**Force-feedback glove for the right hand**

**Who and why**
- Research labs and rehabilitation clinics need users to feel virtual objects, not only see them.
- It is a worn exoskeleton glove that pushes on the fingertips and reports where they are.

**What it must do**
- Push the thumb, index, middle and ring fingertips with 16 N each. The little finger stays free.
- A control fault must never push a finger with more than 20 N.
- With the drive off, drag at a fingertip stays under 0.05 N.
- Drive travel: 28 mm for index and ring, 32 mm for middle, 44 mm for the thumb. Follow the hand at 300 mm/s.
- Let each digit swing 100° out from the palm, and 50° to each side once it is lifted clear of its neighbours.
- Report angles within 1° and travel in steps of 0.5 mm or finer.

**Fit and wear**
- For a hand about 190 mm long, indoors and dry.
- No more than 140 g on the hand, cables excluded.
- The glove itself must come off the mechanism for washing or replacement.

**Abuse and repair**
- When worn, each digit's drive survives 50 N along its push and 20 N across its body.
- A lab technician can exchange one digit's drive without soldering.

**What it connects to**
- Our control box stands 2 m away. It has four motor outputs, and four valved outlets of clean, dry air at 6.9 bar for tube of 3 mm outside and 1.8 mm bore.
- Its signal input is a 14-way ribbon at 1.27 mm pitch: 5 V, ground and twelve analogue channels.

**Business**
- 25 a year.
- A premium instrument: feel comes before cost, but tooling must suit this volume.
- We are a small instrument maker with a toolroom, and suppliers for castings, sheet metal, plastics, rubber, machining, heat treatment, plating, springs, textiles and electronics.

---

**What the hand asks of the machine**

The working load is 16 N on each of four fingertips. Abuse adds 50 N along a drive and 20 N across it. The drag limit of 0.05 N is only 0.3 % of the push, so friction decides most of what follows.

**Design decisions**

1. **Push from the palm, in line with the force.** A linkage on the back of the hand would leave the palm free. But 16 N at a fingertip 80 mm from its knuckle is 1.3 N m, which that linkage must carry over the finger. A strut from palm to fingertip carries the same 16 N as plain compression. The price is that the hand can't close into a fist.

2. **Air instead of motors.** At 16 N and 300 mm/s each digit needs 4.8 W. Geared motors of that power would put weight and gear friction on the hand. Motors in the box would need sheathed cords: at a friction coefficient of 0.1, half a turn of bending costs 27 % of the pull. Air brings the force through a soft tube.

3. **The bore follows from two limits.** At 6.9 bar, 16 N needs at least 5.43 mm, and the 20 N ceiling allows at most 6.07 mm. A 5.59 mm glass liner gives 24.5 mm² × 0.69 MPa = 16.9 N, and no control fault can exceed that at this supply. A sealing ring whose squeeze costs 1 % of the push would drag by 0.17 N, even with the air off. So a graphite piston, bought matched to its liner, runs without seal or oil.

4. **Keep side loads off the glass.** A 9 mm aluminium shell surrounds the liner, which is held only between two silicone flanges. A phosphor bronze bush in the head guides the 2 mm rod. The rod ends in a ball inside the piston, so misalignment can't jam it, and the fork can spin. Inward, the rod's collar lands on the head, which spares piston and optics. Outward, the piston meets a silicone cushion.

5. **One dead length, three strokes.** From pivot to head's face each cylinder measures 22.2 mm plus its stroke, so the thumb's is 66.2 mm. Caps, heads, pistons and seals are common. Only shells, liners and rods change.

6. **A gimbal whose axes cross on the cylinder's axis.** A ball joint would be smaller, but two plain hinges can each be measured. Ball bearings would roll more freely, but 20 N across the thumb's head acts 64 mm from the pivot: 1280 N mm over 6.45 mm between bearing centres is 198 N, and a flanged ball bearing of that size is rated at 28 N. Bronze bushes see 198 / (1.97 × 1.65) = 61 MPa, against about 80 allowed. The lower spindle bush is worst on the middle finger: 20 × 59 / 6.9 = 171 N, or 67 MPa.

7. **Sensors that don't touch.** Each spindle holds two magnet pairs, read by two linear Hall sensors, one per axis. An infrared emitter and two receivers under the piston look at a mirror on it. The mirror stays at least 2.7 mm away, beyond the signal's peak at 1.8 mm, so each reading means one position. Three signals from four digits fill the box's twelve channels.

8. **An L-shaped base.** Three finger pivots stand in a row, 17.5 mm apart. The thumb's pivot lies on the far side of the palm, since its long cylinder needs the distance, and stands 2 mm higher so that the cylinder crosses the board. The circuit board, 79 by 55 mm, lies on a 4.5 mm aluminium plate with a window for the parts underneath. A printed pad and hook-and-loop tape hold it to a bought leather glove.

9. **A wire fork at each fingertip.** A 1.5 mm spring wire straddles the finger and hinges in two flanged ball bearings in a small pad. A releasable cable tie fits the pad to the finger. A centred 50 N load puts 25 N on each bearing, within its 28 N.

**Making 25 sets a year**

- *Posts, spindles, caps, heads, shells, fittings:* turned from bar, then milled and drilled where needed. Threads run out into reliefs so that shoulders seat. The fingers share one post and one spindle.
- *Spindles:* stainless 303, which doesn't take the magnets' field. Flexion axles and rods are stainless 420, hardened and ground.
- *Base plate:* milled from the board's side, so everything but the set screws' holes shares one setting; those follow in a jig.
- *Palm and finger pads:* sintered nylon, which needs no tooling. Bearing seats are reamed in line afterwards.
- *Gaskets and cushions:* silicone, pressed in simple two-plate moulds.
- *Forks:* bent in one plane and silver-brazed to rod and ferrules.
- *Bought:* glove, tape, liners with pistons, ball bearings, magnets, sensors, ties, connectors, tube and ribbon.

**Air and wires**

- Each tube pushes onto a barb at the cap. A flat on the elbow lies against a wall of its seat and takes the tube's twist.
- A thin lead from each cap crosses the gimbal in a slack loop to a keyed plug on the board. A shrunk boot keeps pull off the contacts.
- The fourteen-way ribbon plugs into a right-angle header.

**Order of assembly**

1. Bond stop pin and abduction magnets into the spindle. Bond the bushes into the post, fit the spindle and clip it.
2. Fit sensor, grommet, gasket and optics to the cap; pot the leads; bond elbow, cord peg and flexion bushes.
3. Braze the fork to the rod and the ferrules, and pin the finger pad between them. Burnish the guide bush with dry graphite, since oil must not reach the piston, and fit it in the head with seal and cushion. Pass the head over the ball, stake the socket on, and bond socket and mirror to the piston. Slide on the liner only after curing.
4. Screw the shell to the cap, insert liner and piston, and close the head with a pin spanner.
5. Set the cap over the spindle. Lay one flexion magnet in its hole, pass the axle through, and add the second magnet. Bond all three, then oil the gimbal's bushes.
6. Glue the palm pad under the base plate and screw the board on top. Insert the four posts and tighten one set screw on each.
7. Connect leads, tubes and ribbon. Sew the wrist band and the tape's loop side to the glove, press the base on, draw the ties, knot the slack safety cords and calibrate.

For service, one drive leaves with its plug, its tube, its tie and one set screw. Leads are potted, so a broken one means a new cap and, as the axle is bonded in, a new spindle.

**Check against the brief**

- *16 N push:* met, 16.9 N. The little finger has no drive and stays free.
- *20 N fault limit:* met, 16.9 N at 6.9 bar.
- *Drag under 0.05 N:* to be tested; the estimate is 0.02 N without the air's resistance. At 300 mm/s, 2 m of tube adds about 1 kPa × 24.5 mm² = 0.025 N, which leaves 0.005 N for ports, valve and the extra tube named below, of which 0.25 m alone takes 0.003 N. Their losses must be worked out before release, and may call for a vent valve at the wrist.
- *Travel:* met, 28, 32, 28 and 44 mm. On a 190 mm hand held open, the index has about 19 mm left to close and the thumb about 30 mm; the rest serves longer digits.
- *300 mm/s:* to be tested with the box's valves. It needs 7.4 cm³/s, or 9 m/s in the 1 mm air bore.
- *Swing:* met, 120° outward and 60° to each side once lifted.
- *Angles within 1°, travel in 0.5 mm steps:* angles are missed at full force, since the base's tilt, with no strap to hold it, comes on top of the sensors' estimated 0.6°. At light load they are to be tested, and so is travel, estimated at 0.25 mm. Flexion below about 5°, where the signal flattens, is read from a table taken at calibration.
- *Hand of 190 mm:* to be tested on wearers.
- *140 g:* met on an estimate of 115 g: 80 g of mechanism and 35 g of glove. The strap and the stronger stops named below must stay within the other 25 g.
- *Glove comes off:* met, by the tape and the releasable ties.
- *50 N along:* met for a load centred on the fork, where the fingertip bearings are closest, at 25 of 28 N. A load 1 mm off centre already brings one of them to 28 N, so a stronger bearing has to be chosen for off-centre knocks, and tested.
- *20 N across:* missed at the end stops. They are sized for 5 N at the fork, 630 N mm on the thumb, and this load brings 1280. Between the stops the gimbal carries it. Stop pins, spindles, posts and caps, and the set screw that alone keeps each post from turning, must be made to bear 1280 N mm at the stops, twice today's moment; the extra metal may take some of the 20° and 10° of swing that we have to spare. Neither these stops nor the strap named below are in the model that follows, and it can't be released without both.
- *Exchange without soldering:* met. The new drive's sensors need a fresh calibration.
- *Air, ribbon and 2 m reach:* the connections are met, with barbs for the 1.8 mm bore and fourteen ways at 1.27 mm. The reach is missed: tubes and ribbon are 2 m long, and up to about 0.25 m of tube lies on the hand. All must be longer, by that and by the arm's movement.
- *Cost:* not costed.

Two more weak spots remain. Off the hand, the thumb's extended rod yields at about 17 N across its fork, so the instructions must have it pushed in before the glove is laid down. And three flat-lying cylinders at full force tip the base with 3 × 16 N × 18.1 mm = 0.87 N m, so its front lifts until the glove draws tight. I accepted this to keep straps off the hand, but the sensors' estimated 0.6° leaves only 0.4° of the 1° allowed, and 0.4 mm of lift over the board's 55 mm uses that up. A strap round the hand, which opens to free the glove, must hold the front down, at some cost in comfort. Over the board's 55 mm it has to pull with at least 870 / 55 = 16 N. Its anchors on the base have to be worked out, and a way round the hand that clears the thumb's web, the tubes and the swinging cylinders. The palm's flesh gives too, so the tilt that is left at full force has to be measured and calibrated out.

design.py (build123d, millimetres) builds the pieces and their assembly, and ends with product, the parts list, where each made piece names the folder of its shop programs. Its other words: bodies: what moves as one, the first standing still; joins: how the copies of a body hold; joints: a tree, each at 0 in the pose drawn; stops: copies that meet at the end of a range; cables: drawn only; order: each copy with the way it comes from, and how far; show: about six seconds of the product at work; stands: false if it is held, hung or bolted down; slings: cloth or cord fast to two bodies; yearly: how many are made in a year; spec: the ratings, loads, sizes and flows of such a product; drives: what moves each axis; tools: tool points with their payload. Part 1 of 3:

FILE: design.py
"""A right-hand force-feedback glove with four air cylinders in the palm."""

import functools
import math
from types import SimpleNamespace as Sizes

from build123d import *


# ---------------------------------------------------------------- palm board and base
# Board frame: origin on the board's face under the middle finger's pivot, x along the row of pivots, z away from the palm.
BOARD_AT, BOARD_TURN, BOARD_T = (16.7, 1.5, 114.9), 9, 1.6
BOARD_CORNERS = [(-51.3, -49.3, 1), (-31.5, -49.3, 1), (-19, -29, 9), (-22, -18, 2), (26.3, -11.5, 10), (26.3, 5.5, 6), (-33, 5.5, 30), (-52.7, -3.5, 11)]  # x, y, radius
PIVOT_PITCH, THUMB_PIVOT = 17.5, (-45, -22)
SCREWS = [(-29.7, -1), (-45.3, -10.6), (-45.7, -29), (-11.4, -1.5), (23.6, -1.5)]  # the first two also hold the strap wire
SCREW_D, SCREW_L, SCREW_HOLE = 2, 6, 2.2
STRAP_WIRE_D, STRAP_EYE_R, STRAP_EYE_TURN = 0.8, 1.55, 270
HEADER_AT, HEADER_PITCH, HEADER_COLUMNS = (-40.3, -44.2), 2.54, 7  # 2 x 7 right-angle pin header
HEADER_PIN, HEADER_HOLE, HEADER_BACK, HEADER_REACH, HEADER_TAIL = 0.64, 1.0, 4.04, 12.5, 3
PLUG_W, PLUG_T, PLUG_L, PLUG_COVER_L = 21, 6, 5, 6.2  # 14-way IDC socket
COVER_SLOT, COVER_SLOT_Y = (1, 0.6, 0.4), 2.6  # a row of small slots in the plug's cover
RIBBON_PITCH, RIBBON_T, RIBBON_RIB, RIBBON_GRIP = 1.27, 1, 0.06, 3
RIBBON_PATH = [(-14.5, -0.7, 39), (-22.5, 0.4, 25), (-29.3, 1.5, 11), (-32.5, 2, -6)]
RESISTORS, RESISTOR_SPAN, RESISTOR_HOLE = [(-27.5, -27.3 - 2.75 * k) for k in range(4)], 5.08, 0.7
RESISTOR_D, RESISTOR_L, RESISTOR_LEAD = 1.7, 3.2, 0.45  # DIN 0204
TEST_PADS, TEST_PAD_HOLE = [(-1.8, 0.9), (0, 0.9), (1.8, 0.9), (0.9, -0.9), (-0.9, -0.9)], 0.6
JACK_AT, JACK_SIZE = (-6.1, -1.2), (2, 6.2, 2.8)
JACK_PLUG, JACK_KEY, JACK_FLOOR = (1.2, 5, 3.1), 1, 0.8  # a rib keys the plug
BOOT_WALL, BOOT_GRIP, BOOT_H, BOOT_Y = 0.3, 1, 2.5, -1.9  # shrunk over the plug's back and the lead's jacket, it keeps pull and bending off the contacts
PLATE_T = 4.5
PLATE_CORNERS = [(-51, -41, 6), (-32, -41, 6), (-32, -17.5, 4), (26, -11.3, 9.7), (26, 5.2, 5.7), (-33, 5.2, 29), (-51, -3.4, 10)]
WINDOW_CORNERS = [(-40.8, -37, 2.2), (-34.5, -37, 2.2), (-34.5, -15, 4), (21.5, -9.8, 2.2), (21.5, -4.2, 2.2), (-40.8, -4.2, 2.2)]  # room for the parts under the board
PAD_CORNERS = [(x, y, max(r, 6)) for x, y, r in BOARD_CORNERS[:3]] + BOARD_CORNERS[3:]  # as large as the board
PAD_T, PAD_ROUND, PAD_RISE, PAD_SPIGOT, PAD_PLAY, PAD_POCKET = 2.5, 6.5, 1, 0.8, 0.3, 1.4  # the underside is rounded to 13 across
# Hook-and-loop over the pad's whole flat, 16 cm2, alone holds the base; no strap goes round the hand. The finger pivots stand 18.1 over the leather, so three
# flat-lying cylinders at full force tip it with 0.87 N m, and its front lifts until the glove draws tight. At 30 degrees of flexion a quarter of that is left.
TAPE_T, TAPE_INSET = 0.75, 3.5  # low-profile tape
SET_SCREW_L, SET_SCREW_DEPTH, SET_FLAT = 2.5, 2, 2.7  # an actuator comes off with its plug, its tube and this M2 set screw

# ---------------------------------------------------------------- gimbal
# Gimbal frame: origin where the abduction, flexion and cylinder axes meet; z is the abduction axis, x the flexion axis.
# The hand uses -10 to 120 degrees of flexion. The gimbal swings on below that, so that a stretched finger meets the stroke's end, and levers on no stop near the pivot.
ABDUCTION, FLEXION, THUMB_REST = 60, (-20, 120), -12.6  # the thumb's shell comes to rest on the board's edge, 24 from its pivot
# FR09 flanged ball bearing, 0.04 x 0.125 inch, at the fingertip. 50 N along the rod gives each 25 N of its static 28.
BEARING = Sizes(bore=1.016, d=3.175, w=1.19, race=2.1, ball=0.5, flange=4.34, flange_t=0.33)
BOND, END_PLAY, LEAD_IN = 0.05, 0.1, 0.2  # every bearing and bush sits on a shoulder or its flange
# Upright or on a stop, the gimbal takes a side force's whole moment, so both its axes run in bronze bushes. They get a drop of instrument oil once all bonds have cured.
SEAT_PLAY, RUNNING_PLAY = 0.02, 0.03  # for retaining compound round a bush, and off the journal in it
UPPER_SEAT, LOWER_SEAT = 7, 5
UPPER_BUSH = Sizes(bore=4, d=UPPER_SEAT - SEAT_PLAY, w=2.5, mouth=0.2, flange=None)
LOWER_BUSH = Sizes(bore=2, d=LOWER_SEAT - SEAT_PLAY, w=1.5, mouth=0.1, flange=None)
FLEXION_BUSH = Sizes(bore=2, d=BEARING.d, w=1.9, mouth=0.1, flange=4.2, flange_t=0.6)  # one reamer serves its seat and the fingertip bearing's
UPPER_JOURNAL, LOWER_JOURNAL, AXLE_D = (b.bore - RUNNING_PLAY for b in (UPPER_BUSH, LOWER_BUSH, FLEXION_BUSH))
AXLE_L, AXLE_HOLE = 8.5, FLEXION_BUSH.bore  # hardened and ground; retaining compound, fed through the magnets' hole, fixes it in the reamed hub
WAIST_D, WAIST_L, WAIST_R = 1.2, 1.7, 0.5  # the flexion magnets lie close together in the axle's waist, and keep it from sliding out
FINGER_HEIGHT, THUMB_HEIGHT = 8, 10  # of the pivot over the board
POST_HEAD_D, POST_TOP, POST_D, POST_BORE, POST_RELIEF = 8, -5.6, 6, 4.2, 6  # its head stands on the base plate
POST_HOLE, POST_BOARD_HOLE, POST_PROUD = 6.03, 8.2, 0.6
POST_FOOT = -BOARD_T - PLATE_T - POST_PROUD  # from the board's face
UPPER_LEDGE = POST_TOP - LEAD_IN - UPPER_BUSH.w
# 20 N across a cylinder's head give at most 220 MPa in the spindle's neck, 270 at the stop pin and 260 at the magnets; the cold-drawn bar yields at 350.
HUB_D, SPINDLE_NECK, SPINDLE_COLLAR, COLLAR_TOP, SPINDLE_STEP = 5.3, 4, 4.8, -3.4, (2.8, 0.2)  # a ball head on a neck, and a collar that takes both stops
CLIP_GROOVE, CLIP_D, CLIP_T, CLIP_STUB = (1.5, 0.5), 4, 0.4, 0.8  # a DIN 6799 clip under the lower bush
# At each end of the abduction a cross pin lies flat on a wedge-shaped lug, which stands on a thick back of the post. 5 N at the fork give 110 N there, and 100 MPa in its root.
STOP_Z, STOP_PIN_D, STOP_PIN_L, STOP_HOLE = -4.65, 1.59, 9.5, 1.65  # a 1/16 x 3/8 inch dowel
LUG_TOP, LUG_R, LUG_CLEAR = -4.1, 5.2, 1.1  # the back clears the sensor's solder joints
LUG_APEX = -STOP_PIN_D / 2 / math.cos(math.radians(ABDUCTION))
# Each sensor reads a pair of discs, poled through their thickness, in a drilled hole that sets their angle. The two of a pair pull each other into line,
# and a pair put in the other way round only turns the sign of its signal.
MAGNET_D, MAGNET_T, MAGNET_ANGLE = 2, 1, 155  # the flexion pair lies across the axle, so that its sensor reads zero in mid-range
THICK_MAGNET_T = 1.5  # the abduction pair, between the spindle's bushes, is thicker and of a stronger grade, since its sensor stands further off
HALL_W, HALL_H, HALL_T, HALL_BEVEL, HALL_PITCH, HALL_LEAD = 4.06, 3, 1.57, 0.7, 1.27, 0.4  # the case of the SS495A and the SS494B
HALL_ASIDE, HALL_DROP, HALL_HOLE = 5.4, 1.8, 0.75  # the abduction sensor hangs under the board, level with its magnets and 12 from all others

# ---------------------------------------------------------------- cylinder
# Cylinder frame: the same origin, z along the cylinder, y toward the palm.
SHELL_D, SHELL_BORE, THREAD_D, THREAD_PITCH, THREAD_DEPTH = 9, 7.5, 8, 0.5, 5  # M8 x 0.5 with thread lock, tapped four turns past the spigot; three turns strip at 3 kN and carry 70 N
RELIEF_D, RELIEF_W, EDGE = 7.3, 1.1, 0.3  # the threads run out into their reliefs, so both shoulders seat
CAP_END, CAP_SHOULDER, CAP_TOP = -2.4, 8.1, 10.8
FORK_GAP, FORK_FLOOR, FORK_R, FORK_SEAT = 5.8, 4.1, 1.05, FLEXION_BUSH.d + SEAT_PLAY  # the bushes slip in with retaining compound, and keep their play
HUB_W = FORK_GAP - 2 * FLEXION_BUSH.flange_t - END_PLAY
CAP_FLAT, CAP_FLAT_END = 3.9, 6.8  # a flat on the palm side meets the post at -20 degrees
HOOD_Y, LEG_CHAMFER = -3.25, 3.5  # the hood's end is hollowed to the spindle's collar, and lies on it at 120 degrees: 75 MPa for 5 N at the fork
RECESS_W, RECESS_Y, RECESS_DEPTH, SENSOR_Y = 4.8, (-2.4, 2.6), 0.4, -0.6
WELL_D, WELL_FLOOR, PLENUM_D, PLENUM_FLOOR = 5.4, 8, 3.8, 5.1  # the gasket's cup, and the room for air and wires under it
PORT_Z, PORT_X, PORT_KEY = 6.3, 3.8, 1.2  # a plain port in a flat seat on each side, so one cap serves fingers and thumb; the seat's wall aims the elbow
LEAD_D, LEAD_TURN_R, LEAD_LOOP_R = 0.8, 4, 8  # the sensor lead leaves along the flexion axis, turns forward, and loops over to its plug: 54 free
LEAD_HOLE_Y, LEAD_HOLE_D, POTTING_Z = 1.35, 1, 2.75
GROMMET_AT, GROMMET_HOLE, GROMMET_SIZE = (-2.5, 1.7, 3.2), 1.4, (1.6, 0.8, 2.2)  # a silicone sleeve grips the lead where it leaves the cap
ELBOW_D, ELBOW_L, ELBOW_FLAT_L, BARB_AT, BARB_DIP = 3.4, 4, 1, 2.5, 20  # its flat lies on the seat's wall, which takes the tube's twist
FITTING_D, FITTING_IN, FITTING_BORE = 2, 2, 1  # epoxy on spigot and seat, 17 mm2, seals it and holds the air's 2 N
BARB_STEM, BARB_D, BARB_TIP, BARB_COLLAR = 2, 2.4, 1.7, 2.6  # for tube of 1.8 bore; it bends at 55 N
BARB_FOOT, BARB_SEAT, BARB_EDGE, BARB_L = 0.5, 2.3, 3.8, 5.5  # from the elbow's axis
PEG_HEAD, PEG_NECK, PEG_FLANGE, PEG_GAP, PEG_TOP = 3.2, 1.5, 0.7, 1.3, 0.6  # the cord is a slack lanyard and no stop
LINER_BORE, LINER_D, FLANGE_T, SQUEEZE = 5.59, 7, 0.8, 0.2  # 0.220 inch glass liner, between two silicone flanges that are squeezed by a quarter
GASKET_D, GASKET_H, GASKET_PLUG, GASKET_BORE, GASKET_FLOOR = 7.2, 1.1, 5.7, 4.4, 1.2
AIR_X, AIR_D = 1.4, 1
OPTIC_D, OPTIC_H, OPTIC_PITCH, OPTIC_TILTS = 1.1, 1.2, 1.5, (-3, 0, 12)  # receiver, emitter, receiver
OPTIC_TOP, MIRROR_GAP = 9.4, 2.7  # the reflected light peaks at a gap of 1.8, so it only falls along the stroke
MIRROR_D, MIRROR_T, PILOT_D, PILOT_L = 5, 0.5, 1.5, 0.5  # a pilot in the piston's centre hole keeps it 0.3 off the glass
PISTON_D, PISTON_L, CUP_D, CUP_DEPTH = 5.58, 3.5, 4, 2.8  # lapped to its liner, it seals by its gap alone
SOCKET_D, SOCKET_BORE, SOCKET_FLOOR, SOCKET_MOUTH = 3.9, 2, 0.5, 2.9  # bedded in silicone adhesive; under a pull its own rim lands on the cushion
BALL_D, LIP_D, LIP_TOP = 1.95, 1.6, 2.35  # a lip is staked over the ball, and shears at 500 N
ROD_D, ROD_GUIDE, NECK_D, NECK_R, NECK_END = 2, 2.03, 1.3, 0.6, 1.4  # hardened: fully out, it yields at 23 N across a finger's fork and 17 across the thumb's
CUSHION_D, CUSHION_BORE, CUSHION_T, CUSHION_SLIT = 7.3, 2.6, 1.2, 1
HEAD_D, HEAD_T, HEAD_SPIGOT, HEAD_MOUTH = 9.4, 2.2, 2.7, 2.3
HEAD_BORE, KEY_HOLE_D, KEY_HOLE_X, KEY_HOLE_DEPTH = 4.5, 1, 3.4, 1.2  # two holes for a pin spanner
BUSH_D, BUSH_L, POCKET_D = 4.48, 4.4, 3.3  # its far end is 6.9 from the ball at full stroke
SEAL_BORE, SEAL_T, POCKET_DEPTH = 1.95, 1, 0.7  # its rim is squeezed under the cushion, and its bore only brushes the rod
VENT_D, VENT_Z = 1, 6.5  # the rod side breathes down the gap round the liner to this port
LINER_FOOT = CAP_TOP + FLANGE_T - SQUEEZE
PISTON_FOOT = OPTIC_TOP + MIRROR_GAP + MIRROR_T
HEAD_FOOT = PISTON_FOOT + PISTON_L + CUSHION_T  # plus the stroke
HEAD_TOP = HEAD_FOOT + HEAD_SPIGOT + HEAD_T
BALL_Z = PISTON_FOOT + PISTON_L - CUP_DEPTH + SOCKET_FLOOR + BALL_D / 2
SHORT_STROKE, MIDDLE_STROKE, THUMB_STROKE = 28, 32, 44  # one dead length serves all
BAR, FORCE, PROOF_FORCE, SIDE_FORCE = 6.9, 16, 50, 20  # 24.5 mm2 at 0.69 MPa gives 16.9 N; an actuator survives 50 N along its rod, and 20 N across

# ---------------------------------------------------------------- fingertips
# The rod ends in a slotted collar, and the fork's vee is silver-brazed into it: the two cheeks alone hold 480 N mm, against the 220 of 20 N across the fork.
# The braze tempers the rod's last 5 mm to about 600 MPa, where those 20 N give 530 at most.
# The collar lands on the head at the end of the inward stroke, so a fist's force passes by the shell, and spares piston, mirror and optics.
ROD_COLLAR, SLOT_DEPTH, BRAZE_GAP = 2.8, 1.6, 0.1
SEAT, RING_SEAT = 0.6, 3.2  # from the collar's face to the slot's floor; the ring's rod stands out further than its stroke, so its collar is longer
WIRE_D, WIRE_BEND_R = 1.5, 2.3  # 50 N gives 510 MPa in a finger's fork and 620 in the thumb's; beside the braze the wire keeps about 800
# A ferrule is brazed on each leg, with a jig rod through both cross holes. A ground pin slips through each into its bearing, up to its shoulder, and is bonded where the bearing holds it.
FERRULE_D, FERRULE_MOUTH, FERRULE_FLOOR, FERRULE_END = 3, -3.8, -1.3, 1.6  # along the leg, from the hinge
TIP_PIN_D, JOURNAL_D, JOURNAL_L, FERRULE_GAP = 1.5, 1.01, 1.5, 0.3
BAND_W, BAND_T, BAND_GRIP = 4.8, 1.2, 0.2  # a releasable cable tie
BAND_HEAD, BAND_TAIL, BAND_TAB = (6.5, 5, 7.5), 8, (4, 1, 3.5)  # its head, tail and release tab lie behind the finger
SADDLE_W, SADDLE_T, SADDLE_END, SADDLE_PLAY = 8.4, 1.4, 2, 0.25  # the finger pad under the tie
EAR_T, EAR_D, EAR_WEB, EAR_RISE = 2, 5.3, 0.6, 3  # a cheek on each side of the tie runs from ear to ear, so no ear bends
EAR_SEAT = FORK_SEAT  # reamed in line; the flange squares each bearing, and epoxy fills what the print leaves over size
KNOT_D, KNOT_BORE, KNOT_AT = 1, 1.4, 2.7
FINGER_TIP = Sizes(r=9.5, depth=11, vee=2.5, half=10.5)  # finger's radius; the fork's depth, vee and half width
INDEX_TIP = Sizes(**{**vars(FINGER_TIP), "depth": 9})
THUMB_TIP = Sizes(r=10.8, depth=14.5, vee=4.5, half=12)
TIP_RANGES = {"ring": (-54, 190), "middle": (-54, 188), "index": (-43, 193), "thumb": (-60, 191)}  # until the pad meets the fork, or the fingertip the rod

# ---------------------------------------------------------------- the four digits, and their pose
BOARD = Plane(BOARD_AT, x_dir=Vector(1, 0, 0).rotate(Axis.Y, -BOARD_TURN), z_dir=(0, -1, 0)).location


def vee_angle(tip):
    return math.degrees(math.atan2(tip.vee, tip.half))


def rod_length(stroke):
    """From the ball's centre to the collar."""
    return HEAD_TOP + stroke - BALL_Z


def digit(name, at, height, facing, side, stroke, seat, tip, pads, cord, abduction, flexion, out, spin, curl):
    """One actuator: where it stands, the side of its air inlet and set screw, the side of its cord's knot, its five joint values, and the frame of each link."""
    d = Sizes(**locals())
    d.foot = BOARD * Pos(*at) * Rot(0, 0, facing)
    d.post = d.foot * Pos(0, 0, height)
    d.set_screw = d.foot * Pos(0, side * (SET_FLAT + SET_SCREW_L), -BOARD_T - SET_SCREW_DEPTH) * Rot(-90 * side, 0, 0)
    d.hall = d.foot * Pos(0, -side * HALL_ASIDE, -BOARD_T) * Rot(0, 0, 90 - 90 * side)
    d.jack = d.foot * Pos(*JACK_AT)
    d.gimbal = d.post * Rot(0, 0, abduction)
    d.magnets = d.gimbal * Rot(MAGNET_ANGLE - 90, 0, 0)
    d.cylinder = d.gimbal * Rot(flexion - 90, 0, 0)
    d.top = d.cylinder * Pos(0, 0, HEAD_FOOT + stroke)
    d.piston = d.cylinder * Pos(0, 0, PISTON_FOOT + out)
    d.rod = d.cylinder * Pos(0, 0, BALL_Z + out) * Rot(0, 0, spin)
    d.vee = d.rod * Pos(0, 0, rod_length(stroke) + seat + WIRE_D / 2 - WIRE_BEND_R * (1 / math.cos(math.radians(vee_angle(tip))) - 1))
    d.knot = d.vee * Rot(0, cord * (90 - vee_angle(tip)), 0) * Pos(0, 0, KNOT_AT)
    d.fork = d.vee * Pos(0, 0, tip.depth)
    d.hinge = d.fork * Rot(curl, 0, 0)
    d.band = d.hinge * Pos(0, tip.r + EAR_RISE, 0)
    d.elbow = d.cylinder * Pos(side * PORT_X, 0, PORT_Z) * Rot(-BARB_DIP, 0, 0) * Rot(0, 0, 90 - 90 * side)
    d.peg = d.cylinder * Pos(-side * PORT_X, 0, PORT_Z) * Rot(0, -90 * side, 0)
    return d


RING = digit("ring", (-PIVOT_PITCH, 0), FINGER_HEIGHT, 0, 1, SHORT_STROKE, RING_SEAT, FINGER_TIP, (-15.5, -8.5), -1, abduction=6, flexion=-1.5, out=27.5, spin=7, curl=12)
MIDDLE = digit("middle", (0, 0), FINGER_HEIGHT, 0, 1, MIDDLE_STROKE, SEAT, FINGER_TIP, (0.5, -8.5), 1, abduction=-4.5, flexion=-1.5, out=29, spin=-4, curl=12)
INDEX = digit("index", (PIVOT_PITCH, 0), FINGER_HEIGHT, 0, 1, SHORT_STROKE, SEAT, INDEX_TIP, (17, -8.2), -1, abduction=-16.5, flexion=-1.5, out=19, spin=-6, curl=13.5)
THUMB = digit("thumb", THUMB_PIVOT, THUMB_HEIGHT, -90, -1, THUMB_STROKE, SEAT, THUMB_TIP, (-31, -8.5), -1, abduction=-0.5, flexion=-2, out=30.5, spin=-12, curl=14.5)
FINGERS, DIGITS = [RING, MIDDLE, INDEX], [RING, MIDDLE, INDEX, THUMB]
SIDES = (-1, 1)

# ---------------------------------------------------------------- glove
# A bought thin leather glove; the loop patch and an elastic wrist band are sewn on. It has no seams across its fingers: each driven one is drawn in parts only so that it can bend
# Rows: place along the hand (thumb: across it), the two edges, palm side, back
LEATHER_T = 0.6
WRIST_SEAM, KNUCKLE_DOME = 40, 13
FINGER_ROOT, THUMB_ROOT = 152, 52  # a finger bends between its root and its band
STITCH_W, STITCH_DEPTH, STITCH_SHARE = 0.6, 0.3, 0.35  # the furrow of the seam round each finger, and how far it lies from the palm side to the back
HEM_STITCHES, HEM_STITCH, HEM_STITCH_Z = 22, (1.6, 2.6), 41.2  # they hold the wrist band; their length and pitch
CUFF_AT, CUFF_T, CUFF_W = (-20.7, 34, 3), 1, 43  # the wrist band is one flat strip, and reaches 6 up into the glove
CUFF_R, CUFF_FLAT, CUFF_LAP, CUFF_GAP = 18.5, 33, (11, 46), 0.05  # it is drawn as two half rounds; its ends lap by 11, between these angles
PERFORATION_D = 1.2
PERFORATIONS = {"little": [(-63.5, 181.5), (-57.7, 165.5), (-51.8, 149)], "ring": [(-22.6, 187.3), (-19.5, 168)], "middle": [(9, 178)],
                "index": [(46, 206), (45, 184.3), (43, 171)], "thumb": []}
PALM_ROWS = [(34, -40, 32, 15, 56, 3), (WRIST_SEAM, -40.3, 32, 14.5, 55.5, 3), (50, -42, 33, 13, 53.5, 3.1), (66, -44.5, 35, 11.5, 49, 3.4), (82, -46, 39, 11.5, 45, 4), (95, -49, 42, 11.5, 42, 4),
             (110, -51, 44, 11.5, 39, 4), (126, -53, 44, 11.5, 36, 4), (136, -53, 43, 11, 34.5, 3.6)]
TAB_Z, TAB_ROOT, TAB_END, TAB_T = (47, 64), 19, 5, 1  # the side seam stays open for 40 above the cuff to let the hand in, and the tab closes it
STUD_AT, STUD_D, STUD_H, STUD_LEAN = (-43.7, 32.5, 55.5), 14, 4, 9
STALL_ROWS = {  # rows before the band, rows beyond it, depth of the rounded tip
    "little": ([(112, -48, -28, 17, 32), (130, -53.8, -30, 13.5, 33), (146, -59.8, -35.5, 12, 32), (157, -63.2, -39.5, 10.5, 29.5), (170, -68.8, -46, 8.5, 26.5), (180, -72.3, -50.3, 7, 24), (186, -73.2, -53.3, 6.5, 22)], [], 9.5),
    "ring": ([(118, -27, -5, 15, 32), (139, -31, -5.8, 12, 31.5), (152, -32.5, -6.5, 9.5, 29), (164, -33.9, -7.8, 7, 26.5), (177, -34.8, -9.5, 4.5, 23.5), (190, -35.3, -13, 2, 20)], [(213, -37.6, -17, -2.5, 15.5)], 10.5),
    "middle": ([(118, -2, 20, 15, 33), (139, -5, 21.4, 12, 32.5), (152, -5.4, 21.7, 10, 30.5), (164, -4.7, 21.7, 8, 28), (180, -3.5, 21.7, 5.5, 24.5), (197, -2, 21, 2.5, 20.5)], [(224, -1.4, 21, -3, 15)], 9.5),
    "index": ([(116, 20, 41, 15, 32), (134, 20.5, 44.5, 12, 31.5), (144, 22, 47.3, 10.3, 30), (152, 22.8, 49.3, 8.5, 28.5), (161, 25, 51.2, 7, 26), (174, 29.2, 53.7, 4.5, 23), (186, 32.8, 55.2, 2, 20)], [(208, 36.6, 58.3, -2.5, 15.5)], 13.5),
    "thumb": ([(0, 64, 90, 16, 34), (13, 48, 104, 11, 41), (26, 42, 112, 8, 42), (34, 44, 117, 7, 40), (41, 50, 114, 7, 38), (47, 54.7, 106, 7, 35.5), (53, 58.5, 103.7, 7, 33), (62, 65.3, 105.6, 6, 29), (74, 75.3, 109.4, 3.5, 23.5)],
              [(101, 93.7, 117.2, -3, 16), (107, 94.8, 116.8, -3.5, 13.5)], 13),
}


# ================================================================ helpers
def rounded_outline(corners):
    """A flat outline from its corners (x, y, radius)."""
    with BuildSketch() as outline:
        Polygon(*[c[:2] for c in corners], align=None)
        for x, y, r in corners:
            fillet(outline.vertices().sort_by_distance((x, y, 0))[0], r)
    return outline.sketch


def half_section(points, plane=Plane.XZ):
    """The half section (radius, z) of a turned piece."""
    with BuildSketch(plane) as section:
        with BuildLine():
            Polyline(*points, close=True)
        make_face()
    return section.sketch


def polar(r, angle):
    return r * math.cos(math.radians(angle)), r * math.sin(math.radians(angle))


def ring_of(outside, bore, length, edge=0.1):
    with BuildPart() as ring:
        with BuildSketch():
            Circle(outside / 2)
            Circle(bore / 2, mode=Mode.SUBTRACT)
        extrude(amount=length)
        chamfer(ring.edges().filter_by(GeomType.CIRCLE), edge)
    return ring.part


def drilled(d, at, along, depth):
    """The room that a twist drill leaves, with its point."""
    with BuildPart() as room:
        revolve(half_section([(0, 0), (d / 2, 0), (d / 2, depth), (0, depth + 0.3 * d)]), Axis.Z)
    return Plane(at, z_dir=along).location * room.part


def wire_along(path, d):
    with BuildPart() as wire:
        with BuildSketch(Plane(path @ 0, z_dir=path % 0)):
            Circle(d / 2)
        sweep(path=path)
    return wire.part


# ================================================================ glove
def even(rows, count=26):
    """Rows at even steps, on curves that pass through the given ones and never overshoot them."""
    steps = [math.hypot(b[0] - a[0], max(abs(v - u) for u, v in zip(a[1:5], b[1:5]))) for a, b in zip(rows, rows[1:])]
    rates = [[(v - u) / h for u, v in zip(a, b)] for a, b, h in zip(rows, rows[1:], steps)]
    slopes = [rates[0], *([2 * p * q / (p + q) if p * q > 0 else 0 for p, q in zip(a, b)] for a, b in zip(rates, rates[1:])), rates[-1]]
    out = []
    for i in range(count):
        s, k = i * sum(steps) / (count - 1), 0
        while k < len(steps) - 1 and s > steps[k]:
            s, k = s - steps[k], k + 1
        t, h = s / steps[k], steps[k]
        out.append([(1 + 2 * t) * (1 - t) ** 2 * a + t * (1 - t) ** 2 * h * p + t * t * (3 - 2 * t) * b + t * t * (t - 1) * h * q for a, b, p, q in zip(rows[k], rows[k + 1], slopes[k], slopes[k + 1])])
    return out


def sleeve(rows, dome=0, wall=0, across=False):
    """A smooth solid through the rows, closed by a dome; with wall, the room inside it."""
    rows = [(r[0], r[1] + wall, r[2] - wall, r[3] + wall, r[4] - wall, r[5] if len(r) > 5 else 2) for r in rows]
    s, a0, a1, y0, y1, n = rows[-1]
    a, y = (a0 + a1) / 2, (y0 + y1) / 2
    if dome:
        rows += [(s + (dome - wall) * math.sqrt(1 - f * f), a + (a0 - a) * f, a + (a1 - a) * f, y + (y0 - y) * f, y + (y1 - y) * f, n) for f in (0.96, 0.87, 0.75, 0.6, 0.45, 0.3, 0.08)]
    sections = []
    for s, a0, a1, y0, y1, n in even(rows):
        points = []
        for k in range(20):
            u, v = polar(1, 90 + 18 * k)
            full = (abs(u) ** n + abs(v) ** n) ** (-1 / n)
            a, y = (a0 + a1 + (a1 - a0) * full * u) / 2, (y0 + y1 + (y1 - y0) * full * v) / 2
            points.append(Vector(s, y, a) if across else Vector(a, y, s))
        sections.append(Wire([Edge.make_spline(points, periodic=True, parameters=list(range(21)))]))
    return Solid.make_loft(sections)


@functools.cache
def finger_last(name, wall=0):
    """One finger of the glove, drawn in to a round waist where its band grips."""
    before, beyond, dome = STALL_ROWS[name]
    across, waist = name == "thumb", []
    for d in (d for d in DIGITS if d.name == name):
        for side in SIDES:
            centre, way = (d.band * Pos(0, 0, side * (SADDLE_W / 2 + EDGE))).position, Plane(d.band).z_dir
            (s, a), (ds, da) = [(v.X, v.Z) if across else (v.Z, v.X) for v in (centre, way)]
            r = (d.tip.r - BAND_GRIP / 2) * (1 - abs(da * way.Y) / 2)  # a finger that leans both ways is widest across the diagonal
            wide, deep = r * math.hypot(1, da / ds), r * math.hypot(1, way.Y / ds)
            waist.append((s, a - wide, a + wide, centre.Y - deep, centre.Y + deep))
    return sleeve(before + waist + beyond, dome, wall, across)


@functools.cache
def hand_last(wall=0):
    """The palm, with the whole thumb and fingers."""
    with BuildPart() as hand:
        add(sleeve(PALM_ROWS, KNUCKLE_DOME, wall))
        for name in STALL_ROWS:
            add(finger_last(name, wall))
    return hand.part


def seam_plane(name):
    """The plane of a finger's lengthwise seam: y runs along the finger, from its root to the start of its dome; and that length."""
    before, beyond, _ = STALL_ROWS[name]
    across, rows = name == "thumb", before + beyond
    root = min(rows, key=lambda row: abs(row[0] - (THUMB_ROOT if across else FINGER_ROOT)))
    places = [(s, (a0 + a1) / 2, y0 + STITCH_SHARE * (y1 - y0)) for s, a0, a1, y0, y1 in (root, rows[-1])]
    start, end = [Vector(s, y, a) if across else Vector(a, y, s) for s, a, y in places]
    aside = (end - start).cross(Vector(0, -1, 0))
    return Plane(start, x_dir=aside, z_dir=aside.cross(end - start)), (end - start).length


def finger_marks(name):
    """The seam's furrow, and the air holes on the palm side."""
    plane, length = seam_plane(name)
    with BuildPart() as marks:
        with Locations(plane):
            Box(70, 3 * length, STITCH_W)
        for x, z in PERFORATIONS[name]:
            with Locations(Pos(x, 0, z) * Rot(90, 0, 0)):
                Cylinder(PERFORATION_D / 2, 60)
        split(bisect_by=plane.offset(-STITCH_W), keep=Keep.TOP)
        add(finger_last(name, STITCH_DEPTH), mode=Mode.SUBTRACT)
    return marks.part


@functools.cache
def finger_skin(name):
    with BuildPart() as skin:
        add(finger_last(name))
        add(finger_last(name, LEATHER_T), mode=Mode.SUBTRACT)
        split(bisect_by=Plane.YZ.offset(THUMB_ROOT) if name == "thumb" else Plane.XY.offset(FINGER_ROOT), keep=Keep.TOP)
        add(finger_marks(name), mode=Mode.SUBTRACT)
    return skin.part


def hem_stitches():
    length, pitch = HEM_STITCH
    _, left, right, palm, back, _ = PALM_ROWS[1]
    with BuildPart() as marks:
        with BuildSketch(Plane.XZ):
            with Locations(((left + right) / 2, HEM_STITCH_Z)), GridLocations(pitch, 0, HEM_STITCHES, 1):
                Rectangle(length, STITCH_W)
        extrude(amount=-(palm + back) / 2)
        add(sleeve(PALM_ROWS, KNUCKLE_DOME, STITCH_DEPTH), mode=Mode.SUBTRACT)
    return marks.part


def make_glove_hand():
    """Palm, back and little finger."""
    web = (STALL_ROWS["little"][0][2][2] + STALL_ROWS["ring"][0][2][1]) / 2
    with BuildPart() as marks:
        add(finger_marks("little"))
        split(bisect_by=Plane.XY.offset(FINGER_ROOT - 5), keep=Keep.TOP)
    with BuildPart() as hand:
        add(hand_last())
        add(hand_last(LEATHER_T), mode=Mode.SUBTRACT)
        split(bisect_by=Plane.XY.offset(WRIST_SEAM), keep=Keep.TOP)
        split(bisect_by=Plane.YZ.offset(THUMB_ROOT), keep=Keep.BOTTOM)
        with BuildSketch(Plane.XZ):
            Polygon((web, FINGER_ROOT), (150, FINGER_ROOT), (150, 250), (web - 20, 250), align=None)
        extrude(amount=60, both=True, mode=Mode.SUBTRACT)
        add(marks.part, mode=Mode.SUBTRACT)
        add(hem_stitches(), mode=Mode.SUBTRACT)
    return hand.part


def glove_finger(d, keep):
    """A finger up to its band, or its tip beyond."""
    with BuildPart() as finger:
        add(finger_skin(d.name))
        split(bisect_by=Plane(d.band), keep=keep)
    return finger.part


def make_glove_ring_sleeve():
    return glove_finger(RING, Keep.BOTTOM)


def make_glove_ring_tip():
    return glove_finger(RING, Keep.TOP)


def make_glove_middle_sleeve():
    return glove_finger(MIDDLE, Keep.BOTTOM)


def make_glove_middle_tip():
    return glove_finger(MIDDLE, Keep.TOP)


def make_glove_index_sleeve():
    return glove_finger(INDEX, Keep.BOTTOM)


def make_glove_index_tip():
    return glove_finger(INDEX, Keep.TOP)


def make_glove_thumb_sleeve():
    return glove_finger(THUMB, Keep.BOTTOM)


def make_glove_thumb_tip():
    return glove_finger(THUMB, Keep.TOP)


def make_glove_tab():
    with BuildPart() as tab:
        add(sleeve(PALM_ROWS, KNUCKLE_DOME, -TAB_T))
        add(sleeve(PALM_ROWS, KNUCKLE_DOME), mode=Mode.SUBTRACT)
        split(bisect_by=Plane.XY.offset(TAB_Z[0]), keep=Keep.TOP)
        split(bisect_by=Plane.XY.offset(TAB_Z[1]), keep=Keep.BOTTOM)
        split(bisect_by=Plane.ZX.offset(TAB_ROOT), keep=Keep.TOP)
        split(bisect_by=Plane.YZ.offset(TAB_END), keep=Keep.BOTTOM)
    return tab.part


def make_press_stud():
    with BuildPart() as stud:
        with BuildSketch(Plane.XZ):
            with BuildLine():
                Polyline((0, STUD_H), (0, 0), (STUD_D / 2 - 2, 0), (STUD_D / 2 - 2, 1), (STUD_D / 2, 1), (STUD_D / 2, 2))
                TangentArc((0, STUD_H), (STUD_D / 2, 2), tangent=(1, 0))
            make_face()
        revolve(axis=Axis.Z)
    return stud.part


CUFF_RADII = [CUFF_R - share * (CUFF_T + CUFF_GAP) for share in (1, 0.5, 0)]  # in the middle of the strip, from its inner end to its outer
CUFF_TURNS = [90 - CUFF_LAP[0], 180, 90 + CUFF_LAP[1]]


def make_wrist_band():
    inner, far, outer = CUFF_RADII
    with BuildPart() as band:
        with BuildSketch():
            with BuildLine():
                CenterArc((0, 0), inner, 270 - CUFF_TURNS[0], CUFF_TURNS[0])
                Line((0, -inner), (CUFF_FLAT, -inner))
                CenterArc((CUFF_FLAT, far - inner), far, 270, CUFF_TURNS[1])
                Line((CUFF_FLAT, outer), (0, outer))
                CenterArc((0, 0), outer, 90, CUFF_TURNS[2])
            trace(line_width=CUFF_T)
        extrude(amount=CUFF_W, dir=(0, 0, 1))
    return band.part


# ================================================================ base and board
def on_board(d, x, y):
    """A place beside a digit's pivot, in the board's frame."""
    x, y, _ = (Pos(*d.at) * Rot(0, 0, d.facing) * Pos(x, y)).position
    return x, y


def set_screw_hole(d):
    """Its mouth in the plate's edge, its way in, and its length to the post's seat."""
    edge = -PLATE_CORNERS[0][0] + d.at[0] if d is THUMB else PLATE_CORNERS[4][1]
    (x, y), length = on_board(d, 0, d.side * edge), edge - POST_HOLE / 2 + 0.3
    return Vector(x, y, -SET_SCREW_DEPTH), Vector(d.at[0] - x, d.at[1] - y).normalized(), length


HEADER_XS = [HEADER_AT[0] + HEADER_PITCH * (k - (HEADER_COLUMNS - 1) / 2) for k in range(HEADER_COLUMNS)]


def make_base_plate():
    with BuildPart() as plate:
        extrude(rounded_outline(PLATE_CORNERS), -PLATE_T)
        extrude(rounded_outline(WINDOW_CORNERS), -PLATE_T, mode=Mode.SUBTRACT)
        with Locations(*[d.at for d in DIGITS]):
            CounterSinkHole(POST_HOLE / 2, POST_HOLE / 2 + EDGE, counter_sink_angle=90)
        for d in DIGITS:
            add(drilled(SCREW_D, *set_screw_hole(d)), mode=Mode.SUBTRACT)
        with Locations(*SCREWS):
            Hole(SCREW_D / 2)
    return plate.part


def make_palm_pad():
    flare = PAD_ROUND - math.sqrt(PAD_ROUND**2 - (PAD_ROUND - PAD_RISE) ** 2)
    outline = rounded_outline(PAD_CORNERS)
    with BuildPart() as pad:
        extrude(Pos(0, 0, -PAD_T) * offset(outline, flare), 2 * PAD_ROUND)
        fillet(pad.faces().sort_by(Axis.Z)[0].edges(), PAD_ROUND)
        split(bisect_by=Plane.XY.offset(PAD_RISE - PAD_T), keep=Keep.BOTTOM)
        extrude(pad.faces().sort_by(Axis.Z)[-1], PAD_T - PAD_RISE)
        with Locations(*[d.at for d in DIGITS]):  # for the posts' feet, and the spindles' clips and ends
            CounterBoreHole(LOWER_BUSH.bore / 2 + PAD_PLAY, POST_D / 2 + PAD_PLAY, PAD_POCKET)
        with Locations(*SCREWS):  # for the screws' tips
            Hole(SCREW_D / 2 + PAD_PLAY, PAD_RISE)
        extrude(offset(rounded_outline(WINDOW_CORNERS), -PAD_PLAY), PAD_SPIGOT)
    return pad.part


def make_tape():
    with BuildPart() as tape:
        extrude(offset(rounded_outline(PAD_CORNERS), -TAPE_INSET), -TAPE_T)
    return tape.part


def make_palm_board():
    holes = {
        POST_BOARD_HOLE: [d.at for d in DIGITS],
        SCREW_HOLE: SCREWS,
        HEADER_HOLE: [(x, HEADER_AT[1] - row * HEADER_PITCH) for x in HEADER_XS for row in (0, 1)],
        HALL_HOLE: [on_board(d, k * HALL_PITCH, -d.side * HALL_ASIDE) for d in DIGITS for k in (-1, 0, 1)],
        RESISTOR_HOLE: [(x + side * RESISTOR_SPAN / 2, y) for x, y in RESISTORS for side in SIDES],
        TEST_PAD_HOLE: [(d.pads[0] + x, d.pads[1] + y) for d in DIGITS for x, y in TEST_PADS],
    }
    with BuildPart() as board:
        with BuildSketch():
            add(rounded_outline(BOARD_CORNERS))
            for d, places in holes.items():
                with Locations(*places):
                    Circle(d / 2, mode=Mode.SUBTRACT)
        extrude(amount=BOARD_T)
    return board.part


def make_lead_plug(grip=0):
    width, length, height = JACK_PLUG
    with BuildPart() as plug:
        with BuildSketch():
            Rectangle(width - grip, length - grip)
        extrude(amount=height)
        Box(JACK_SIZE[0] / 2, JACK_KEY, JACK_SIZE[2] - JACK_FLOOR, align=(Align.MIN, Align.CENTER, Align.MIN))
    return plug.part


def make_lead_boot():
    """From the plug's top. Its nose stands at the rear, clear of the swinging cap."""
    width, length, _ = JACK_PLUG
    nose = LEAD_D + 2 * BOOT_WALL
    with BuildPart() as boot:
        with BuildSketch():
            RectangleRounded(width + 2 * BOOT_WALL, length + 2 * BOOT_WALL, BOOT_WALL)
        with BuildSketch(Plane((0, BOOT_Y, BOOT_H))):
            RectangleRounded(nose, nose, 2 * BOOT_WALL)
        loft()
        extrude(boot.faces().sort_by(Axis.Z)[0], BOOT_GRIP)
        Box(width, length, BOOT_GRIP, align=(Align.CENTER, Align.CENTER, Align.MAX), mode=Mode.SUBTRACT)
        with Locations((0, BOOT_Y, BOOT_H)):
            Hole(LEAD_D / 2, BOOT_H)
    return boot.part


def make_lead_socket():
    with BuildPart() as socket:
        Box(*JACK_SIZE, align=(Align.CENTER, Align.CENTER, Align.MIN))
        add(Pos(0, 0, JACK_FLOOR) * make_lead_plug(0.02), mode=Mode.SUBTRACT)
    return socket.part


STRAP_SPAN = math.dist(*SCREWS[:2])
STRAP_TURN = math.degrees(math.atan2(SCREWS[0][1] - SCREWS[1][1], SCREWS[0][0] - SCREWS[1][0]))


def make_strap_wire():
    """A wire link that lies on the board, with an eye under each of two screws."""
    with BuildLine() as path:
        CenterArc((0, 0), STRAP_EYE_R, 90 + STRAP_EYE_TURN, -STRAP_EYE_TURN)
        Line((0, STRAP_EYE_R), (STRAP_SPAN, STRAP_EYE_R))
        CenterArc((STRAP_SPAN, 0), STRAP_EYE_R, 90, -STRAP_EYE_TURN)
    return wire_along(path.wire(), STRAP_WIRE_D)


def make_screw():
    """ISO 4762 M2."""
    with BuildPart() as screw:
        revolve(half_section([(0, -SCREW_L), (0.75, -SCREW_L), (SCREW_D / 2, 0.25 - SCREW_L), (SCREW_D / 2, 0), (1.9, 0), (1.9, 1.8), (1.75, 2), (0, 2)]), Axis.Z)
        with BuildSketch(Plane.XY.offset(2)):
            RegularPolygon(0.75, 6, major_radius=False)
        extrude(amount=-1.1, mode=Mode.SUBTRACT)
    return screw.part


def make_set_screw():
    """ISO 4026 M2."""
    with BuildPart() as screw:
        revolve(half_section([(0, -SET_SCREW_L), (0.7, -SET_SCREW_L), (SCREW_D / 2, 0.3 - SET_SCREW_L), (SCREW_D / 2, 0), (0, 0)]), Axis.Z)
        with BuildSketch():
            RegularPolygon(0.45, 6, major_radius=False)
        extrude(amount=-1, mode=Mode.SUBTRACT)
    return screw.part


def pin_ways(y, grip=0):
    """The header's fourteen pins, seen end on at y."""
    with BuildSketch(Plane.XZ.offset(-y)) as ways:
        with Locations((0, HEADER_PITCH)), GridLocations(HEADER_PITCH, HEADER_PITCH, HEADER_COLUMNS, 2):
            Rectangle(HEADER_PIN - grip, HEADER_PIN - grip)
    return ways.sketch


def make_header_body():
    with BuildPart() as body:
        with Locations((0, -HEADER_BACK, 0)):
            Box(HEADER_COLUMNS * HEADER_PITCH, HEADER_PITCH, 2 * HEADER_PITCH, align=(Align.CENTER, Align.MAX, Align.MIN))
        extrude(pin_ways(-HEADER_BACK), HEADER_PITCH, mode=Mode.SUBTRACT)
    return body.part


def header_pin(row):
    y, z = -row * HEADER_PITCH, (1.5 - row) * HEADER_PITCH
    with BuildPart() as pin:
        with BuildLine(Plane.YZ):
            FilletPolyline((y, -HEADER_TAIL), (y, z), (-HEADER_REACH, z), radius=HEADER_PIN)
        with BuildSketch(Plane((0, y, -HEADER_TAIL))):
            Rectangle(HEADER_PIN, HEADER_PIN)
        sweep()
    return pin.part


PLUG_FACE = -HEADER_BACK - HEADER_PITCH
PLUG_END = PLUG_FACE - PLUG_L - PLUG_COVER_L
HEADER = BOARD * Pos(*HEADER_AT)


def make_plug_body():
    with BuildPart() as body:
        with Locations((0, PLUG_FACE, HEADER_PITCH)):
            Box(PLUG_W, PLUG_L, PLUG_T, align=(Align.CENTER, Align.MAX, Align.CENTER))
        chamfer(body.edges().filter_by(Axis.Y), EDGE)
        extrude(pin_ways(PLUG_FACE, 0.03), PLUG_L, mode=Mode.SUBTRACT)
    return body.part

def make_plug_cover():
    with BuildPart() as cover:
        with Locations((0, PLUG_END, HEADER_PITCH)):
            Box(PLUG_W, PLUG_COVER_L, PLUG_T, align=(Align.CENTER, Align.MIN, Align.CENTER))
            fillet(cover.edges().filter_by(Axis.Y), 0.8)
            Box(2 * HEADER_COLUMNS * RIBBON_PITCH + 0.2, RIBBON_GRIP, RIBBON_T + 0.05, align=(Align.CENTER, Align.MIN, Align.CENTER), mode=Mode.SUBTRACT)
        extrude(pin_ways(PLUG_FACE - PLUG_L), HEADER_REACH + PLUG_FACE - PLUG_L + 0.2, mode=Mode.SUBTRACT)
        with Locations((0, PLUG_END + COVER_SLOT_Y, HEADER_PITCH + PLUG_T / 2)), GridLocations(HEADER_PITCH, 0, HEADER_COLUMNS, 1):
            Box(*COVER_SLOT, align=(Align.CENTER, Align.CENTER, Align.MAX), mode=Mode.SUBTRACT)
    return cover.part


def make_ribbon_cable():
    """The 2 m ribbon, drawn only as far as the cuff"""
    gripped = [(HEADER * Pos(0, PLUG_END + RIBBON_GRIP * k / 2, HEADER_PITCH)).position for k in (2, 1, 0)]
    straight = gripped[1] - gripped[0]
    with BuildLine() as path:
        Spline(gripped[-1], *RIBBON_PATH, tangents=(straight, (-0.1, 0, -1)))
    with BuildSketch() as ways:
        with BuildLine():
            for side in SIDES:
                y = side * (RIBBON_T / 2 - RIBBON_RIB)
                for k in range(-HEADER_COLUMNS, HEADER_COLUMNS):
                    SagittaArc((k * RIBBON_PITCH, y), ((k + 1) * RIBBON_PITCH, y), side * RIBBON_RIB)
                Line((side * HEADER_COLUMNS * RIBBON_PITCH, y), (side * HEADER_COLUMNS * RIBBON_PITCH, -y))
        make_face()
    stations = [(at, straight) for at in gripped[:-1]] + [(path.line @ (k / 12), path.line % (k / 12)) for k in range(13)]
    with BuildPart() as ribbon:
        loft([Plane(at, x_dir=along.cross(Vector(0, 1, 0)), z_dir=along) * ways.face() for at, along in stations])
        split(bisect_by=Plane.XY, keep=Keep.TOP)
    return ribbon.part


def make_emitter_resistor():
    r, half, end = RESISTOR_D / 2, RESISTOR_L / 2, -BOARD_T - 0.8
    with BuildPart() as resistor:
        with BuildLine(Plane.XZ):
            FilletPolyline((-RESISTOR_SPAN / 2, end), (-RESISTOR_SPAN / 2, r), (RESISTOR_SPAN / 2, r), (RESISTOR_SPAN / 2, end), radius=0.6)
        with BuildSketch(Plane((-RESISTOR_SPAN / 2, 0, end))):
            Circle(RESISTOR_LEAD / 2)
        sweep()
        side = [(half, r - 0.4), (half - 0.3, r), (half - 0.9, r), (half - 1.1, r - 0.15)]
        revolve(half_section([(half, 0), *side, *[(-x, y) for x, y in side[::-1]], (-half, 0)], Plane.XY.offset(r)), Axis((0, 0, r), (1, 0, 0)))
    return resistor.part


def hall_sensor(leads):
    """Its face looks to +z, and its leads run to -y."""
    w = HALL_W / 2
    with BuildPart() as sensor:
        with BuildSketch(Plane.XZ.offset(-HALL_H / 2)):
            Polygon((-w, 0), (w, 0), (w, HALL_T - HALL_BEVEL), (w - HALL_BEVEL, HALL_T), (HALL_BEVEL - w, HALL_T), (-w, HALL_T - HALL_BEVEL), align=None)
        extrude(amount=HALL_H)
        with BuildSketch(Plane.XY.offset(HALL_LEAD)):
            with Locations((0, -HALL_H / 2)), GridLocations(HALL_PITCH, 0, 3, 1):
                Rectangle(HALL_LEAD, leads, align=(Align.CENTER, Align.MAX))
        extrude(amount=HALL_LEAD)
    return sensor.part


def make_abduction_sensor():
    return hall_sensor(HALL_DROP - HALL_H / 2 + BOARD_T + 0.5)


def make_flexion_sensor():
    return hall_sensor(0.8)


# ================================================================ gimbal
def post_back():
    """The post's head from above: round in front, and drawn out behind to carry the lug."""
    with BuildSketch() as outline:
        Circle(LUG_R)
        Rectangle(POST_HEAD_D, 2 * LUG_R, align=(Align.CENTER, Align.MAX), mode=Mode.INTERSECT)
        Circle(POST_HEAD_D / 2)
    return outline.sketch


def lug_flank(side, length):
    """A place on the face that the stop pin lies on."""
    x, y = polar(length, -ABDUCTION)
    return side * x, LUG_APEX + y


def pivot_post(d):
    """Both bushes go in against ledges, one from each end."""
    foot, shoulder, back = POST_FOOT - d.height, -BOARD_T - d.height, LUG_CLEAR - d.height
    upper, lower, ledge = UPPER_SEAT / 2, LOWER_SEAT / 2, foot + LOWER_BUSH.w
    with BuildPart() as post:
        revolve(half_section([(POST_BORE / 2, ledge), (lower, ledge), (lower, foot + 0.1), (lower + 0.1, foot), (POST_D / 2 - 0.1, foot), (POST_D / 2, foot + EDGE), (POST_D / 2, shoulder),
                              (POST_HEAD_D / 2, shoulder), (POST_HEAD_D / 2, back), (LUG_R, back), (LUG_R, LUG_TOP), (upper + 0.1, LUG_TOP), (upper, LUG_TOP - 0.1), (upper, UPPER_LEDGE),
                              (POST_RELIEF / 2, UPPER_LEDGE), (POST_RELIEF / 2, UPPER_LEDGE - LEAD_IN), (POST_BORE / 2, UPPER_LEDGE - LEAD_IN)]), Axis.Z)
        extrude(post_back(), foot, mode=Mode.INTERSECT)
        with BuildSketch(Plane.XY.offset(POST_TOP)):  # the rim is cut away but for the lug
            Circle(POST_HEAD_D)
            Polygon((0, LUG_APEX), *[lug_flank(side, POST_HEAD_D) for side in SIDES], align=None, mode=Mode.SUBTRACT)
        extrude(amount=LUG_TOP - POST_TOP, mode=Mode.SUBTRACT)
        with Locations((0, d.side * (SET_FLAT + POST_D / 2), shoulder - SET_SCREW_DEPTH)):  # the set screw's flat
            Box(POST_D, POST_D, SCREW_D, mode=Mode.SUBTRACT)
    return post.part


def make_pivot_post():
    return pivot_post(MIDDLE)


def make_thumb_post():
    return pivot_post(THUMB)


HUB_FOOT = -math.sqrt(HUB_D**2 - SPINDLE_NECK**2) / 2


def spindle_steps(d):
    """Diameter, from, to. The collar rests on the upper bush, and the clip keeps the lower one."""
    foot, collar = POST_FOOT - d.height, UPPER_LEDGE + UPPER_BUSH.w
    groove, step = foot - CLIP_GROOVE[1], foot + LOWER_BUSH.w + END_PLAY
    barrel = step + SPINDLE_STEP[1]
    return [(LOWER_JOURNAL, groove - CLIP_STUB, groove), (CLIP_GROOVE[0], groove, foot), (LOWER_JOURNAL, foot, step), (SPINDLE_STEP[0], step, barrel),
            (UPPER_JOURNAL, barrel, collar), (SPINDLE_COLLAR, collar, COLLAR_TOP), (SPINDLE_NECK, COLLAR_TOP, HUB_FOOT)]


def spindle_holes(d):
    """Diameter, mouth, direction, depth: for the flexion magnets, the axle, the stop pin and the abduction magnets."""
    y, z = polar(1, MAGNET_ANGLE)
    return [(MAGNET_D + BOND, (0, y * HUB_D / 2, z * HUB_D / 2), (0, -y, -z), HUB_D + 0.5),
            *[(bore, (across / 2, 0, height), (-1, 0, 0), across + 0.5) for bore, across, height in (
                (AXLE_HOLE, HUB_W, 0), (STOP_HOLE, SPINDLE_COLLAR, STOP_Z), (MAGNET_D + BOND, UPPER_JOURNAL, -d.height - BOARD_T - HALL_DROP))]]


def spindle(d):
    steps = spindle_steps(d)
    with BuildPart() as shaft:
        revolve(half_section([(0, steps[0][1]), *[(across / 2, z) for across, *ends in steps for z in ends], (0, HUB_FOOT)]), Axis.Z)
        rims = shaft.edges().filter_by(GeomType.CIRCLE)
        chamfer([rims.sort_by(Axis.Z)[0], rims.filter_by(lambda e: abs(e.radius - UPPER_JOURNAL / 2) < 0.01).sort_by(Axis.Z)[0]], 0.15)
        Sphere(HUB_D / 2)
        for side in SIDES:  # two small flats meet the flexion bushes' flanges
            with Locations((side * HUB_W, 0, 0)):
                Box(HUB_W, HUB_D, HUB_D, mode=Mode.SUBTRACT)
        for hole in spindle_holes(d):
            add(drilled(*hole), mode=Mode.SUBTRACT)
    return shaft.part


def make_spindle():
    return spindle(MIDDLE)


def make_thumb_spindle():
    return spindle(THUMB)


def plain_round(d, length):
    """A dowel pin or a disc magnet."""
    with BuildPart() as pin:
        Cylinder(d / 2, length, align=(Align.CENTER, Align.CENTER, Align.MIN))
        chamfer(pin.edges().filter_by(GeomType.CIRCLE), min(d / 10, 0.15))
    return pin.part


def make_spindle_clip():
    """DIN 6799."""
    with BuildPart() as clip:
        with BuildSketch():
            Circle(CLIP_D / 2)
            Circle(CLIP_GROOVE[0] / 2, mode=Mode.SUBTRACT)
            Rectangle(CLIP_D, 0.85 * CLIP_GROOVE[0], align=(Align.MIN, Align.CENTER), mode=Mode.SUBTRACT)
        extrude(amount=CLIP_T)
    return clip.part


def make_flexion_axle():
    with BuildPart() as axle:
        Cylinder(AXLE_D / 2, AXLE_L)
        chamfer(axle.edges().filter_by(GeomType.CIRCLE), LEAD_IN)
        with BuildSketch(Plane.XZ):
            with Locations((WAIST_D / 2 + WAIST_R, 0)):
                SlotCenterToCenter(WAIST_L, 2 * WAIST_R, rotation=90)
        revolve(axis=Axis.Z, mode=Mode.SUBTRACT)
    return axle.part


def bronze_bush(b):
    """It stands on its flange, if it has one."""
    with BuildPart() as bush:
        Cylinder(b.d / 2, b.w, align=(Align.CENTER, Align.CENTER, Align.MIN))
        chamfer(bush.edges().filter_by(GeomType.CIRCLE), LEAD_IN)
        if b.flange:
            Cylinder(b.flange / 2, b.flange_t, align=(Align.CENTER, Align.CENTER, Align.MIN))
        Hole(b.bore / 2)
        chamfer(bush.edges().filter_by(GeomType.CIRCLE).group_by(SortBy.RADIUS)[0], b.mouth)
    return bush.part


def make_flexion_bush():
    return bronze_bush(FLEXION_BUSH)


def make_upper_bush():
    return bronze_bush(UPPER_BUSH)


def make_lower_bush():
    return bronze_bush(LOWER_BUSH)


def flanged_rings(b):
    """The outer and inner ring of a flanged bearing, with the flange at z = 0. The balls that keep them together are drawn as one bead"""
    r, race = b.d / 2, b.race / 2 + 0.03
    with BuildPart() as outer:
        revolve(half_section([(race, 0), (b.flange / 2, 0), (b.flange / 2, b.flange_t), (r, b.flange_t), (r, b.w - 0.1), (r - 0.1, b.w), (race, b.w)]), Axis.Z)
        with Locations((0, 0, b.w / 2)):
            Torus(race, b.ball / 2)
    with BuildPart() as inner:
        add(ring_of(b.race, b.bore, b.w))
        with Locations((0, 0, b.w / 2)):
            Torus(race, b.ball / 2 + 0.03, mode=Mode.SUBTRACT)
    return outer.part, inner.part


def flange_face(tip):
    return tip.half - FERRULE_D / 2 - FERRULE_GAP


# The flanges lie between the cap's legs, and outside the pad's ears.
FLEXION_SEATS = [d.cylinder * Rot(0, 90 * side, 0) * Pos(0, 0, FORK_GAP / 2 - FLEXION_BUSH.flange_t) for d in DIGITS for side in SIDES]
TIP_SEATS = [d.hinge * Pos(side * flange_face(d.tip), 0) * Rot(0, -90 * side, 0) for d in DIGITS for side in SIDES]
TIP_PINS = [d.fork * Pos(side * flange_face(d.tip), 0) * Rot(0, -90 * side, 0) for d in DIGITS for side in SIDES]


# ================================================================ cylinder
def spigot(shoulder, end):
    """The outline of an M8 x 0.5 spigot, from its shoulder to its end."""
    way = math.copysign(1, end - shoulder)
    return [(RELIEF_D / 2, shoulder), (RELIEF_D / 2, shoulder + way * RELIEF_W), (THREAD_D / 2, shoulder + way * RELIEF_W), (THREAD_D / 2, end - way * EDGE), (THREAD_D / 2 - EDGE, end)]


PORTS = [(FITTING_D + BOND, (side * PORT_X, 0, PORT_Z), (-side, 0, 0), PORT_X - 1) for side in SIDES]  # diameter, mouth, direction, depth
LEAD_HOLES = [(LEAD_HOLE_D, (0, LEAD_HOLE_Y, PLENUM_FLOOR), (0, 0, -1), PLENUM_FLOOR - FORK_FLOOR),
              (GROMMET_HOLE, (-SHELL_D / 2, *GROMMET_AT[1:]), (1, 0, 0), (SHELL_D - FORK_GAP) / 2 + 0.3)]


def sensor_recess():
    with BuildSketch(Plane.XY.offset(FORK_FLOOR + RECESS_DEPTH)) as recess:
        with Locations((0, sum(RECESS_Y) / 2)):
            RectangleRounded(RECESS_W, RECESS_Y[1] - RECESS_Y[0], FORK_R)
    return recess.sketch


def seat_wall(y):
    """The height of the port seat's wall, which lies square to the barb."""
    dip = math.radians(BARB_DIP)
    return PORT_Z - (PORT_KEY + BOND / 2) / math.cos(dip) - y * math.tan(dip)


def port_seat():
    r, top = SHELL_D / 2, CAP_SHOULDER + RELIEF_W / 2
    with BuildSketch() as seat:
        Polygon((-r, seat_wall(-r)), (r, seat_wall(r)), (r, top), (-r, top), align=None)
    return seat.sketch
